We keep getting asked for a live centre that suits thin work. Jobbing lathe shops turn slender shafts between chuck and tailstock, and with an ordinary fat centre the tool can't get near the end of the job. I'd like us to make a Morse 4 live centre, one whose point turns with the work, with a long slim nose. Reckon on 5,000 a year.

It goes in a standard MT4 quill to ISO 296: 31.267 mm at the gauge line, with the end of the shank 102.5 mm behind it, where the tailstock screw pushes it out with up to 5 kN. The work has 60° centre holes to DIN 332, up to 10.6 mm across. For tool room, keep the first 20 mm from the tip within 14 mm thick, and anything that doesn't turn at least 40 mm back from the tip. Ahead of the gauge line it can take up 125 mm of bed at most. Nothing over 75 mm across, and 2 kg at most, as people fit it one-handed. It should carry 2.8 kN sideways at the point together with 5 kN of thrust, and last 1,500 hours like that at 500 rpm. On lighter cuts it has to run at 2,000 rpm, either way round. Runout at the point should be within 0.01 mm, and stiffness there at least 10 N per micron. It lives in coolant and chips. A repair shop should be able to regrease it and change the bearings with ordinary tools.

We have forging, turning, milling, grinding, heat treatment and a press shop in house or close by, and regular suppliers for castings, sheet metal, plastics, springs, bearings and coatings.

The designer's answer:

**What the point asks of the bearings**

The side load acts on the 60° cone, well ahead of anything that can support it, so the lever matters more than the load. I size for 3.1 kN sideways and 5.9 kN of thrust, a little above the brief, and take the side load at the middle of the cone.

The first choice is where the bearings sit. Both could go in a head in front of the quill, leaving the shank solid. With 125 mm ahead of the gauge line and 40 mm of free nose, that leaves them about 32 mm apart, with the load 61 mm ahead of the front one. The rear bearing then takes 3.1 × 61/32 = 5.9 kN and the front one 9.0 kN.

Instead I put one bearing in the head and one deep in the hollow shank. The front bearing's pressure centre is 68 mm behind the load and the rear bearing is 69.5 mm behind that. The rear now takes 3.1 × 68/69.5 = 3.0 kN and the front 6.1 kN. Roller life goes with load to the power 10/3, so a front bearing at 9.0 kN would last about a quarter as long under side load alone.

**Front bearing**

It must carry 6.1 kN of side load and all the thrust. A 30 × 55 deep-groove ball bearing has a static rating of about 8 kN and should see only half of that as thrust, about 4 kN. A taper roller bearing of the same bore and outside, 32006 X, takes both. Its cup sits against a shoulder in the head, so tailstock thrust seats the rollers more firmly. With a dynamic rating of 36 kN, the lower of the makers' figures, the equivalent load is 0.4 × 6.1 + 1.4 × 5.9 = 10.7 kN. That gives (36/10.7)^(10/3) = 57 million turns, or 1,900 h at 500 rpm.

**Rear bearing**

The taper limits this one. At the rear of its seat the shank is 29.1 mm outside. A needle bearing of 24 mm outside leaves 2.4 mm of wall at the seat's relief; one of 26 mm would leave 1.4 mm.

With its own inner ring, a 24 mm needle bearing takes only a 12 mm shaft. The bending moment at the front of the journal is 3.0 kN × 12.5 mm, which puts 221 MPa in 12 mm but 93 MPa in 16 mm. So I use NK 16/20, which has no inner ring, and run its needles on the spindle. That also lets the spindle's tail float along its axis. The price is a tail as hard as a bearing ring. Spindles are sorted to the fitted needle bearings for about 0.01 mm of play.

**Keeping the rollers seated with no work in the lathe**

A taper roller bearing goes slack without thrust. A threaded adjuster would have to be set by feel on every centre. I use a wave spring giving about 120 N, which needs no setting. It can't rub on a turning collar, so a small thrust ball bearing, 51106, sits between them and normally carries only the spring force. If the point is pulled, the bearing's front washer meets a step in the cap after a nominal 0.5 mm, before the spring is flat.

**The spindle**

The spindle is one piece, 153 mm long, in 100Cr6 hardened through to about 61 HRC, which serves both the needle track and the point. It is turned from bar, since its largest diameter is only 36 mm, then ground.

The slim point is 12.5 mm thick, enough to fill a 10.6 mm centre hole. At its root the moment is 3.1 kN × 16.5 mm = 51 N m, so the bending stress is 266 MPa. The 4 mm root radius raises that to about 380 MPa, against an endurance limit of 700 MPa or more. A 10 mm point would see nearly twice as much and reach that limit. Behind the point a cone opens to a 28 mm nose. Inside the shank the stem is 23.5 mm, with 0.5 mm clear all round.

**The body**

The body is 42CrMo4. From 70 mm bar each blank would weigh about 4.6 kg for a finished 0.7 kg, so at 5,000 a year I have it drop forged. It is then turned, induction hardened on the taper, blackened and ground. The forging needs draft, radii and stock for turning.

The head is 65 mm across. That takes the 55 mm cup and, ahead of it, an M58 × 1.5 thread wide enough for the cup to pass. Filling the head out to the permitted 75 mm would add 0.36 kg and break the 2 kg limit. Six round grooves, 1 mm deep, run round it. Behind the chamfered front rim, the head's thinnest wall, 2.3 mm, is where one of them crosses the thread relief.

A 30.6 mm neck lies below the taper's surface so that the grinding wheel can run out. Its bore is 24.5 mm, so the needle bearing goes in from the front. The cup's 6.1 kN acts 34 mm ahead of the neck, which gives 207 N m and 125 MPa. Both bearing seats are ground from the front in one holding, which keeps them in line. The taper is ground between 60° seats in the two mouths.

**The two closures**

The cap is C45, turned from bar, and screws tight against the body's face. It holds the spring and a 28 × 35 × 4 lip seal. A 0.5 mm gap round the nose keeps chips off the lip. Two 3 mm holes take a face pin spanner.

A solid shank end would need no plug, but then the needle bearing could be greased only by stripping the centre. I bore through and close the end with an M16 × 1 plug of free-cutting steel. Its cone rests in the tail's 60° seat, so the ejecting force goes through the cone and not the thread: 5 kN on 53 mm² is 94 MPa.

**Assembly**

1. Pack the bearings with lithium grease. Press the needle bearing and the cup into the body from the front.
2. Press the inner ring onto the spindle and lower the spindle in, point up.
3. Press the thrust bearing's rear washer onto the spindle, down to its collar, and lay the balls and front washer on it.
4. Press the seal into the cap, hold the spring in its recess with grease, and screw the cap tight with low-strength thread locker.
5. Screw in the plug. Grind the point while it turns on its own bearings, so that their errors are ground out of it.

**Check against the brief**

- MT4 shank: met. It is 31.267 mm at the gauge line, 102.5 mm from the plug's crown.
- Ejection at 5 kN: met on the plug's seat, at 94 MPa against the 375 MPa or so at which cold-drawn 11SMnPb30 yields. Whether the screw marks the plug's crown beside its slot is to be tested.
- Centre holes up to 10.6 mm: met, with a 12.5 mm point.
- Slimness: met. The first 20 mm is at most 12.5 mm thick, and the cap is 47 mm behind the tip.
- Room: met, with 111.5 mm ahead of the gauge line and 65 mm across.
- Mass: met, at 1.7 kg.
- Side load with thrust: met on stress. The slim point's root is the worst place, with 380 MPa from bending and 5,900/123 = 48 MPa of compression from the thrust.
- Life: to be tested. The bearings' rated lives are 1,900 h for the front one and about 7,500 h for the needles, but the tilt named below may shorten them and must be dealt with first, and seal and grease must last as long.
- 2,000 rpm, either way: met for rated bearing life on lighter cuts, not yet shown for tilt or heat. At 60% of both loads the front bearing lasts about 2,600 h. The seal lip runs at 2.9 m/s; how warm the centre gets is to be tested.
- Runout of 0.01 mm: to be tested. I aim for 0.005 mm.
- Stiffness of 10 N/µm: to be tested. I estimate 13.
- Coolant and chips: to be tested.
- Service with ordinary tools: to be tested on first samples. There is room for a puller behind the cup and the needle bearing.

Some weak spots stay open. Full side load tilts the spindle by an estimated 3.7 minutes of arc in the front bearing, close to the 4 it tolerates, and by 3.5 in the needles, which loads their ends more; makers allow them only about 1. Before release the spindle's needle track must get a crown to suit, which isn't in the model yet, and the front bearing's maker must confirm its life at that tilt. Both full loads at 2,000 rpm would cut that bearing's life to under 500 h. The rollers also need thrust, about 6.1/(2 × 1.4) = 2.2 kN at full side load, so the user must push the quill up firmly and lock it, and the instructions must say so.

design.py (build123d, millimetres) builds the pieces and their assembly, and ends with product, the parts list, where each made piece names the folder of its shop programs. Its other words: bodies: what moves as one, the first standing still; joins: how the copies of a body hold; joints: a tree, each at 0 in the pose drawn; flexible: thin and springy; order: each copy with the way it comes from, and how far; show: about six seconds of the product at work; stands: false if it is held, hung or bolted down; mounted: what a wall, door or bench holds; part_of: the larger machine; yearly: how many are made in a year; spec: the ratings, loads, sizes and flows of such a product.

FILE: design.py
"""MT4 live centre with an extended point. Each piece is built along its own z axis."""
from math import cos, radians, tan

from build123d import *


# Bought units: bore, outside, width
FRONT_BORE, FRONT_D, FRONT_W = 30, 55, 17  # taper roller bearing 32006 X, ISO 355
THRUST_BORE, THRUST_D, THRUST_W = 30, 47, 11  # thrust ball bearing 51106, ISO 104
NEEDLE_BORE, NEEDLE_D, NEEDLE_W = 16, 24, 20  # needle bearing NK 16/20, ISO 1206
SEAL_BORE, SEAL_D, SEAL_W = 28, 35, 4  # lip seal
SPRING_BORE, SPRING_D, SPRING_H = 35, 41.5, 2  # wave spring as fitted
SPRING_FREE_H, SPRING_T, WAVES = 3, 0.5, 4
SPRING_PRESS = 0.2  # its crests are drawn so far into the washer that they press on
CUP_W, CUP_BORE, CUP_ANGLE, INNER_RING_D, WASHER_T = 13, 44.4, 16, 42, 3
SHAFT_M5, SHAFT_J6, HOLE_M6, HOLE_P6 = 0.015, 0.005, -0.012, -0.035  # bearing seats off their nominal sizes, ISO 286
NEEDLE_PLAY = 0.01  # spindles are sorted to the fitted needle bearings
EDGE = 0.5
CENTRE_SLOPE = tan(radians(30))  # of the 60 degree centre seats, DIN 332

# Plug; z = 0 at the body's tail end
PLUG_HEAD_D, PLUG_PROUD, CROWN_H, PLUG_GAP = 20, 1.5, 0.4, 0.2
PLUG_D, PLUG_PITCH, PLUG_L = 16, 1, 10  # M16 x 1, ISO 261
PLUG_NECK_D, PLUG_RELIEF_W, PLUG_CHAMFER = PLUG_D - 1.6, 2 * PLUG_PITCH, 0.7
TAIL_MOUTH_D = PLUG_D + 2  # the cone under the head seals in the tail's centre seat
PLUG_CONE_D, PLUG_CONE_Z = TAIL_MOUTH_D + 2 * PLUG_GAP * CENTRE_SLOPE, (PLUG_D - TAIL_MOUTH_D) / 2 / CENTRE_SLOPE
PLUG_THREAD_Z = PLUG_CONE_Z - PLUG_RELIEF_W
SLOT_W, SLOT_TURN = 1.5, 48
SLOT_DEPTH, SLOT_SAW_D = 2.5, 32  # the floor is an arc

# Body; z = 0 at its tail end
GAUGE_D, GAUGE_L, TAPER = 31.267, 102.5, 1 / 19.254  # Morse 4 shank, ISO 296
GAUGE_Z = GAUGE_L - PLUG_PROUD  # the tailstock screw ejects the centre by the plug's crown
TAIL_D, TAIL_L, TAIL_R = 24.5, 6, 2
TAPER_Z0, TAPER_Z1 = 7, 104.5
TAPER_D0, TAPER_D1 = (GAUGE_D + (z - GAUGE_Z) * TAPER for z in (TAPER_Z0, TAPER_Z1))
NECK_D, NECK_Z, NECK_R = 30.6, 105.5, 4
HEAD_D, HEAD_Z0, HEAD_Z1 = 65, 110, 152
SHOULDER_D, SHOULDER_R = HEAD_D - 2 * EDGE, 4
LAND_Z0, LAND_Z1 = 115, HEAD_Z1 - EDGE
GROOVES, GROOVE_PITCH, GROOVE_R, GROOVE_DEPTH = 6, 4.5, 1.5, 1
GROOVES_Z = (LAND_Z0 + LAND_Z1) / 2
CAP_THREAD_D, CAP_PITCH, CAP_THREAD_L = 58, 1.5, 9  # M58 x 1.5, ISO 261
THREAD_Z = HEAD_Z1 - CAP_THREAD_L
FRONT_Z0, FRONT_SEAT_D = 126, FRONT_D + HOLE_P6  # the cup is pressed against a shoulder, so thrust tightens the bearing
FRONT_Z1 = FRONT_Z0 + FRONT_W
FLOOR_Z, POCKET_D, POCKET_R = 120, 48, 1.5  # room for the cage, for grease and for a puller behind the cup
RELIEF_W, SEAT_RELIEF_W, RELIEF = 2 * CAP_PITCH, 1.5, 0.4  # run-outs for threading tool and wheel
PASSAGE_D = NEEDLE_D + 0.5  # the needle bearing goes in from the front
NEEDLE_Z0, NEEDLE_SEAT_D, LEAD_L = 60, NEEDLE_D + HOLE_M6, 1
NEEDLE_Z1 = NEEDLE_Z0 + NEEDLE_W
BORE_D, BORE_Z, DRILL_ANGLE = 21, NEEDLE_Z0 - 4, 140
BORE_TIP = BORE_D / 2 / tan(radians(DRILL_ANGLE / 2))
TAIL_BORE_D, TAIL_THREAD_L = PLUG_D - PLUG_PITCH, PLUG_L + 2 * PLUG_PITCH
HEAD_MOUTH_D, MOUTH_L = CAP_THREAD_D + 2, 4  # both mouths are centre seats, on which the taper is ground

# Spindle; z = 0 at its shoulder
NOSE_D, NOSE_L, NOSE_ANGLE = SEAL_BORE, 69.5, 50
POINT_D, POINT_L, POINT_ANGLE = 12.5, 22.5, 60  # for centre holes to DIN 332
POINT_R = 4  # blends the slim point into the cone, against fatigue
TIP_D = 0.6  # the very tip is blunted
POINT_Z0 = NOSE_L - POINT_L
POINT_Z1 = NOSE_L - (POINT_D - TIP_D) / 2 / tan(radians(POINT_ANGLE / 2))
CONE_Z = POINT_Z0 - (NOSE_D - POINT_D) / 2 / tan(radians(NOSE_ANGLE / 2))
COLLAR_D, COLLAR_L = 36, 2.5  # between the inner ring and the shaft washer
THRUST_SEAT_D, THRUST_SEAT_Z = THRUST_BORE + SHAFT_J6, COLLAR_L + THRUST_W - WASHER_T
JOURNAL_D, JOURNAL_L = FRONT_BORE + SHAFT_M5, FRONT_W
UNDERCUT_D, UNDERCUT_W, UNDERCUT_R = FRONT_BORE - 0.6, 2.5, 0.8  # DIN 509 E
COLLAR_R = 0.5  # clears the shaft washer's corner
STEM_D, STEM_L, RAMP_L = PASSAGE_D - 1, FRONT_Z1 - NEEDLE_Z0 + EDGE, 5
RACE_D, RACE_L, RACE_R = NEEDLE_BORE + SHAFT_J6, NEEDLE_W + 3, 2  # the needles run on it
RACE_Z = RACE_L - STEM_L
CENTRE_D, PILOT_D, PILOT_L = 4.25, 2, 4  # centre hole DIN 332 A
CENTRE_DEPTH = CENTRE_D / 2 / CENTRE_SLOPE

# Cap; z = 0 under its dome, where it seats on the body
CAP_D, CAP_H, CAP_FACE_D, DOME_R = 63, 13.5, 46, 20
SPIGOT_L, SPIGOT_NECK_D, SPIGOT_CHAMFER = CAP_THREAD_L, CAP_THREAD_D - 2.3, 1.2
THRUST_Z, CAP_POCKET_D = FRONT_Z1 + COLLAR_L - HEAD_Z1, THRUST_D + 1  # the housing washer centres itself on its balls
SPRING_Z, SPRING_SEAT_D = THRUST_Z + THRUST_W, 42  # the spring keeps the rollers in their cup while no work is held
STOP_Z = SPRING_Z + 0.5  # clear of the widest bearings; a pull on the point ends here, before the spring is flat
SPRING_SEAT_Z = SPRING_Z + SPRING_H
SEAL_Z, SEAL_LEAD_D = SPRING_SEAT_Z + LEAD_L, SEAL_D + 0.8  # lead-in, ISO 6194
CAP_BORE_D = SEAL_BORE + 1  # the narrow gap keeps chips off the seal
PIN_HOLE_D, PIN_HOLE_DEPTH, PIN_CIRCLE_D = 3, 3.5, 41  # for a face pin spanner

UP = (Align.CENTER, Align.CENTER, Align.MIN)


def disc(d, z0, z1, mode=Mode.ADD):
    with Locations((0, 0, z0)):
        Cylinder(d / 2, z1 - z0, align=UP, mode=mode)


def bore(d, z0, z1):
    disc(d, z0, z1, Mode.SUBTRACT)


def funnel(d0, d1, z0, z1, mode=Mode.SUBTRACT):
    with Locations((0, 0, z0)):
        Cone(d0 / 2, d1 / 2, z1 - z0, align=UP, mode=mode)


def rim(piece, d, z):
    """The circular edge of diameter d at height z."""
    return [e for e in piece.edges().filter_by(GeomType.CIRCLE)
            if abs(2 * e.radius - d) < 0.001 and (e.arc_center - Vector(0, 0, z)).length < 0.001]


def make_body():
    with BuildPart() as body:
        with BuildSketch(Plane.XZ):
            Polygon((0, 0), (TAIL_D / 2, 0), (TAIL_D / 2, TAIL_L),
                    (TAPER_D0 / 2, TAPER_Z0), (TAPER_D1 / 2, TAPER_Z1),
                    (NECK_D / 2, NECK_Z), (NECK_D / 2, HEAD_Z0),
                    (SHOULDER_D / 2, HEAD_Z0), (SHOULDER_D / 2, LAND_Z0 - EDGE),
                    (HEAD_D / 2, LAND_Z0), (HEAD_D / 2, HEAD_Z1), (0, HEAD_Z1), align=None)
            with Locations((HEAD_D / 2 - GROOVE_DEPTH + GROOVE_R, GROOVES_Z)):
                with GridLocations(0, GROOVE_PITCH, 1, GROOVES):
                    Circle(GROOVE_R, mode=Mode.SUBTRACT)
        revolve(axis=Axis.Z)
        fillet(rim(body, TAIL_D, 0), TAIL_R)
        fillet(rim(body, NECK_D, HEAD_Z0), NECK_R)
        fillet(rim(body, SHOULDER_D, HEAD_Z0), SHOULDER_R)
        # Head: centre seat, cap thread, cup seat between two reliefs, grease pocket
        narrowing = 2 * MOUTH_L * CENTRE_SLOPE
        funnel(HEAD_MOUTH_D - narrowing, HEAD_MOUTH_D, HEAD_Z1 - MOUTH_L, HEAD_Z1)
        bore(CAP_THREAD_D, THREAD_Z, HEAD_Z1)
        bore(CAP_THREAD_D + RELIEF, THREAD_Z - RELIEF_W, THREAD_Z)
        bore(FRONT_SEAT_D, FRONT_Z0, THREAD_Z)
        bore(FRONT_D + RELIEF, FRONT_Z0, FRONT_Z0 + SEAT_RELIEF_W)
        bore(POCKET_D, FLOOR_Z, FRONT_Z0)
        # Shank: passage, needle bearing seat with lead-in and relief
        bore(PASSAGE_D, NEEDLE_Z1 + LEAD_L, FLOOR_Z)
        funnel(NEEDLE_SEAT_D, PASSAGE_D, NEEDLE_Z1, NEEDLE_Z1 + LEAD_L)
        bore(NEEDLE_SEAT_D, NEEDLE_Z0, NEEDLE_Z1)
        bore(NEEDLE_D + RELIEF, NEEDLE_Z0, NEEDLE_Z0 + SEAT_RELIEF_W)
        bore(BORE_D, BORE_Z, NEEDLE_Z0)
        funnel(0, BORE_D, BORE_Z - BORE_TIP, BORE_Z)
        # Tail: plug thread and centre seat
        bore(TAIL_BORE_D, 0, BORE_Z)
        bore(PLUG_D, 0, TAIL_THREAD_L)
        funnel(TAIL_MOUTH_D, TAIL_MOUTH_D - narrowing, 0, MOUTH_L)
        chamfer(rim(body, HEAD_D, HEAD_Z1) + rim(body, FRONT_SEAT_D, THREAD_Z - RELIEF_W), EDGE)
        chamfer(rim(body, PASSAGE_D, FLOOR_Z), LEAD_L)
        fillet(rim(body, POCKET_D, FLOOR_Z), POCKET_R)
    return body.part


def make_spindle():
    with BuildPart() as spindle:
        with BuildSketch(Plane.XZ):
            Polygon((0, CENTRE_DEPTH - STEM_L), (CENTRE_D / 2, -STEM_L),
                    (RACE_D / 2, -STEM_L), (RACE_D / 2, RACE_Z),
                    (STEM_D / 2, RACE_Z + RAMP_L), (STEM_D / 2, -JOURNAL_L - RAMP_L),
                    (JOURNAL_D / 2, -JOURNAL_L), (JOURNAL_D / 2, -UNDERCUT_W),
                    (UNDERCUT_D / 2, -UNDERCUT_W / 2), (UNDERCUT_D / 2, 0),
                    (COLLAR_D / 2, 0), (COLLAR_D / 2, COLLAR_L),
                    (THRUST_SEAT_D / 2, COLLAR_L), (THRUST_SEAT_D / 2, THRUST_SEAT_Z),
                    (NOSE_D / 2, THRUST_SEAT_Z + WASHER_T), (NOSE_D / 2, CONE_Z),
                    (POINT_D / 2, POINT_Z0), (POINT_D / 2, POINT_Z1),
                    (TIP_D / 2, NOSE_L), (0, NOSE_L), align=None)
        revolve(axis=Axis.Z)
        bore(PILOT_D, -STEM_L, PILOT_L - STEM_L)
        fillet(rim(spindle, UNDERCUT_D, 0), UNDERCUT_R)
        fillet(rim(spindle, THRUST_SEAT_D, COLLAR_L), COLLAR_R)
        fillet(rim(spindle, POINT_D, POINT_Z0), POINT_R)
        fillet(rim(spindle, RACE_D, RACE_Z), RACE_R)
        chamfer(rim(spindle, RACE_D, -STEM_L), EDGE)
    return spindle.part


def make_cap():
    with BuildPart() as cap:
        with BuildSketch(Plane.XZ):
            with BuildLine():
                dome = RadiusArc((CAP_FACE_D / 2, CAP_H), (CAP_D / 2, 0), DOME_R)
                Polyline(dome @ 1, (0, 0), (0, CAP_H), dome @ 0)
            make_face()
        revolve(axis=Axis.Z)
        disc(SPIGOT_NECK_D, -RELIEF_W, 0)
        disc(CAP_THREAD_D, -SPIGOT_L, -RELIEF_W)
        bore(CAP_BORE_D, -SPIGOT_L, CAP_H)
        bore(CAP_POCKET_D, -SPIGOT_L, STOP_Z)
        bore(SPRING_SEAT_D, STOP_Z, SPRING_SEAT_Z)
        funnel(SEAL_LEAD_D, SEAL_D, SPRING_SEAT_Z, SEAL_Z)
        bore(SEAL_D, SEAL_Z, SEAL_Z + SEAL_W)
        chamfer(rim(cap, CAP_POCKET_D, -SPIGOT_L), LEAD_L)
        chamfer(rim(cap, CAP_THREAD_D, -SPIGOT_L), SPIGOT_CHAMFER)
        chamfer(rim(cap, CAP_BORE_D, CAP_H), EDGE)
        with Locations((0, 0, CAP_H)), PolarLocations(PIN_CIRCLE_D / 2, 2):
            Hole(PIN_HOLE_D / 2, PIN_HOLE_DEPTH)
    return cap.part


def make_plug():
    rim_z, crown_r = PLUG_PROUD - CROWN_H, PLUG_HEAD_D / 2 - EDGE
    with BuildPart() as plug:
        disc(PLUG_HEAD_D, PLUG_GAP, rim_z)
        funnel(PLUG_D, PLUG_CONE_D, PLUG_CONE_Z, PLUG_GAP, Mode.ADD)
        disc(PLUG_NECK_D, PLUG_THREAD_Z, PLUG_CONE_Z)
        disc(PLUG_D, -PLUG_L, PLUG_THREAD_Z)
        chamfer(rim(plug, PLUG_HEAD_D, rim_z), EDGE)
        chamfer(rim(plug, PLUG_D, -PLUG_L), PLUG_CHAMFER)
        with BuildSketch(Plane.XZ):
            with BuildLine():
                crown = TangentArc((0, PLUG_PROUD), (crown_r, rim_z), tangent=(1, 0))
                Polyline(crown @ 1, (0, rim_z), crown @ 0)
            make_face()
        revolve(axis=Axis.Z)
        with BuildSketch(Plane.YZ), Locations((0, PLUG_PROUD - SLOT_DEPTH + SLOT_SAW_D / 2)):
            Circle(SLOT_SAW_D / 2)
        extrude(amount=SLOT_W / 2, both=True, mode=Mode.SUBTRACT)
    return plug.part


def ring(inside, outside, z0, z1, corner=0.3):
    with BuildPart() as part:
        disc(outside, z0, z1)
        bore(inside, z0, z1)
        chamfer(part.edges().filter_by(GeomType.CIRCLE), corner)
    return part.part


def raceway(z0, z1, play=0):
    """The cone that the front bearing's rollers run in."""
    r0, r1 = (CUP_BORE / 2 + z * tan(radians(CUP_ANGLE)) - play for z in (z0, z1))
    return Pos(0, 0, z0) * Cone(r0, r1, z1 - z0, align=UP)


def make_front_inner_ring():
    rollers = raceway(1, CUP_W + 1, 0.01) & ring(FRONT_BORE + 4, FRONT_D, 0, FRONT_W)  # with their cage as one ring
    return ring(FRONT_BORE, INNER_RING_D, 0, FRONT_W, 1) + rollers


def make_front_outer_ring():
    return ring(INNER_RING_D, FRONT_D, 0, CUP_W, 0.6) - raceway(0, CUP_W)


def make_thrust_shaft_washer():
    return ring(THRUST_BORE, THRUST_D, 0, WASHER_T, 0.6)


def make_thrust_housing_washer():
    return ring(THRUST_BORE + 2, THRUST_D, WASHER_T, THRUST_W, 0.6)  # with balls and cage


def make_needle_bearing():
    return ring(RACE_D + NEEDLE_PLAY, NEEDLE_D, 0, NEEDLE_W)  # the ring stands still and its needles roll


def make_wave_spring():
    rise = (SPRING_H + SPRING_PRESS - SPRING_T) / 2
    with BuildPart() as spring:
        rims = [Edge.make_spline([Vector(d / 2, 0, rise * (1 - cos(radians(WAVES * a)))).rotate(Axis.Z, a)
                                  for a in range(0, 360, 15)], periodic=True) for d in (SPRING_BORE, SPRING_D)]
        add(Solid.extrude(Face.make_surface_from_curves(*rims), (0, 0, SPRING_T)))
    return spring.part


def make_seal():
    shaft, case = SEAL_BORE / 2, SEAL_D / 2 + 0.1  # the rubber skin is squeezed in its seat
    with BuildPart() as seal:
        with BuildSketch(Plane.XZ):  # open towards the grease; the lip presses on the nose
            Polygon((case, 0), (case, SEAL_W), (shaft + 0.8, SEAL_W), (shaft - 0.2, 1), (shaft + 0.3, 0.4),
                    (shaft + 1.2, 0.4), (shaft + 1.7, SEAL_W - 1), (case - 1, SEAL_W - 1), (case - 1, 0), align=None)
        revolve(axis=Axis.Z)
    return seal.part  # it has a steel case


def on_axis(z):
    """The place of the body's height z in the product, whose point looks to -x."""
    return (-z, 0, HEAD_D / 2)


if __name__ == "__main__":
    LYING = (0, -90, 0)
    assembly = Compound(children=[
        Location(on_axis(0), LYING) * make_body(),  # Body-1
        Location(on_axis(FRONT_Z1), LYING) * make_spindle(),  # Spindle-1
        Location(on_axis(HEAD_Z1), LYING) * make_cap(),  # Cap-1
        Location(on_axis(0), (-SLOT_TURN, 90, 0)) * make_plug(),  # Plug-1
        Location(on_axis(FRONT_Z0), LYING) * make_front_inner_ring(),  # Front inner ring-1
        Location(on_axis(FRONT_Z0), LYING) * make_front_outer_ring(),  # Front outer ring-1
        Location(on_axis(HEAD_Z1 + THRUST_Z), LYING) * make_thrust_shaft_washer(),  # Thrust shaft washer-1
        Location(on_axis(HEAD_Z1 + THRUST_Z), LYING) * make_thrust_housing_washer(),  # Thrust housing washer-1
        Location(on_axis(NEEDLE_Z0), LYING) * make_needle_bearing(),  # Needle bearing-1
        Location(on_axis(HEAD_Z1 + SPRING_Z - SPRING_PRESS), LYING) * make_wave_spring(),  # Wave spring-1
        Location(on_axis(HEAD_Z1 + SEAL_Z), LYING) * make_seal(),  # Seal-1
    ])

FRONT, REAR = [-1, 0, 0], [1, 0, 0]
product = {
    "name": "MT4 live centre",
    "yearly": 5000,
    "pieces": {
        # Black all over, then ground bright on taper, lands and bearing seats
        "Body": {"folder": "body", "material": "alloy steel 42CrMo4", "finish": "ground steel", "inside": "blackened steel", "threads": [
            {"male": False, "d": CAP_THREAD_D, "pitch": CAP_PITCH, "from": [0, 0, HEAD_Z1], "to": [0, 0, THREAD_Z]},
            {"male": False, "d": PLUG_D, "pitch": PLUG_PITCH, "from": [0, 0, 0], "to": [0, 0, TAIL_THREAD_L]}]},
        "Spindle": {"folder": "spindle", "material": "bearing steel 100Cr6", "finish": "ground steel"},
        "Cap": {"folder": "cap", "material": "steel C45", "finish": "blackened steel", "threads": [
            {"male": True, "d": CAP_THREAD_D, "pitch": CAP_PITCH, "from": [0, 0, -RELIEF_W], "to": [0, 0, -SPIGOT_L]}]},
        "Plug": {"folder": "plug", "material": "free-cutting steel 11SMnPb30", "finish": "blackened steel", "threads": [
            {"male": True, "d": PLUG_D, "pitch": PLUG_PITCH, "from": [0, 0, PLUG_THREAD_Z], "to": [0, 0, -PLUG_L]}]},
        "Front inner ring": {"bought": "taper roller bearing 32006 X, 30 x 55 x 17", "material": "steel", "finish": "steel", "grams": 115},
        "Front outer ring": {"bought": "taper roller bearing 32006 X, 30 x 55 x 17", "material": "steel", "finish": "steel", "grams": 55},
        "Thrust shaft washer": {"bought": "thrust ball bearing 51106, 30 x 47 x 11", "material": "steel", "finish": "steel", "grams": 24},
        "Thrust housing washer": {"bought": "thrust ball bearing 51106, 30 x 47 x 11", "material": "steel", "finish": "steel", "grams": 39},
        "Needle bearing": {"bought": "needle roller bearing NK 16/20, 16 x 24 x 20", "material": "steel", "finish": "steel", "grams": 28},
        "Wave spring": {"bought": f"wave spring washer for a 42 bearing bore, 35 x 41.5 x 0.5, free height {SPRING_FREE_H}, 120 N at {SPRING_H}",
                        "material": "spring steel", "finish": "blackened steel", "grams": 1.5, "flexible": True},
        "Seal": {"bought": "radial shaft lip seal 28 x 35 x 4 NBR", "material": "rubber NBR", "finish": "black rubber", "grams": 3},
    },
    "bodies": {"housing": ["Body-1"], "spindle": ["Spindle-1", "Front inner ring-1", "Thrust shaft washer-1"]},
    "joins": [
        ["Front inner ring-1", "Spindle-1", "press"],
        ["Front outer ring-1", "Body-1", "press"],
        ["Thrust shaft washer-1", "Spindle-1", "press"],
        ["Needle bearing-1", "Body-1", "press"],
        ["Seal-1", "Cap-1", "press"],
        ["Cap-1", "Body-1", "glue"],  # screwed tight on the body's face; low-strength thread locker seals the thread
    ],
    "joints": [{"name": "spin", "type": "hinge", "on": "housing", "moves": "spindle", "at": on_axis(FRONT_Z0), "axis": REAR}],
    "order": [  # the bearings go in packed with lithium grease
        {"put": ["Body-1"]},
        {"put": ["Needle bearing-1"], "from": FRONT, "travel": 100},
        {"put": ["Front outer ring-1"], "from": FRONT, "travel": 30},
        {"group": "spindle", "steps": [
            {"put": ["Spindle-1"]},
            {"put": ["Front inner ring-1"], "from": REAR, "travel": 90}]},
        {"put": ["@spindle"], "from": FRONT, "travel": 100},
        {"put": ["Thrust shaft washer-1", "Thrust housing washer-1"], "from": FRONT, "travel": 75},  # with the point upright
        {"group": "cap", "steps": [
            {"put": ["Cap-1"]},
            {"put": ["Seal-1"], "from": REAR, "travel": 25},
            {"put": ["Wave spring-1"], "from": REAR, "travel": 20}]},  # grease holds it in its recess
        {"put": ["@cap"], "from": FRONT, "travel": 80},  # screwed tight
        {"put": ["Plug-1"], "from": REAR, "travel": 20},  # screwed tight; the spindle's last step, the grind of its point, follows here
    ],
    "show": [{"move": {"spin": 1440}, "seconds": 6, "steady": True}],
    "stands": False,
    "mounted": ["Body-1"],  # wedged in the tailstock quill
    "part_of": "lathe tailstock",
    "spec": {
        "size": [PLUG_PROUD + FRONT_Z1 + NOSE_L, HEAD_D, HEAD_D],
        "grams": 1700,
        "rpm": 2500,  # top speed; as on all live centres, the load for lasting use falls as the speed rises
        "mates": [["Body-1", "MT4 shank"]],
        "loads": [{"on": "Spindle-1", "newtons": 3100, "way": [0, 0, -1], "at": on_axis(FRONT_Z1 + (POINT_Z1 + NOSE_L) / 2)},
                  {"on": "Spindle-1", "newtons": 5900, "way": REAR, "at": on_axis(FRONT_Z1 + (POINT_Z1 + NOSE_L) / 2)}],
    },
}
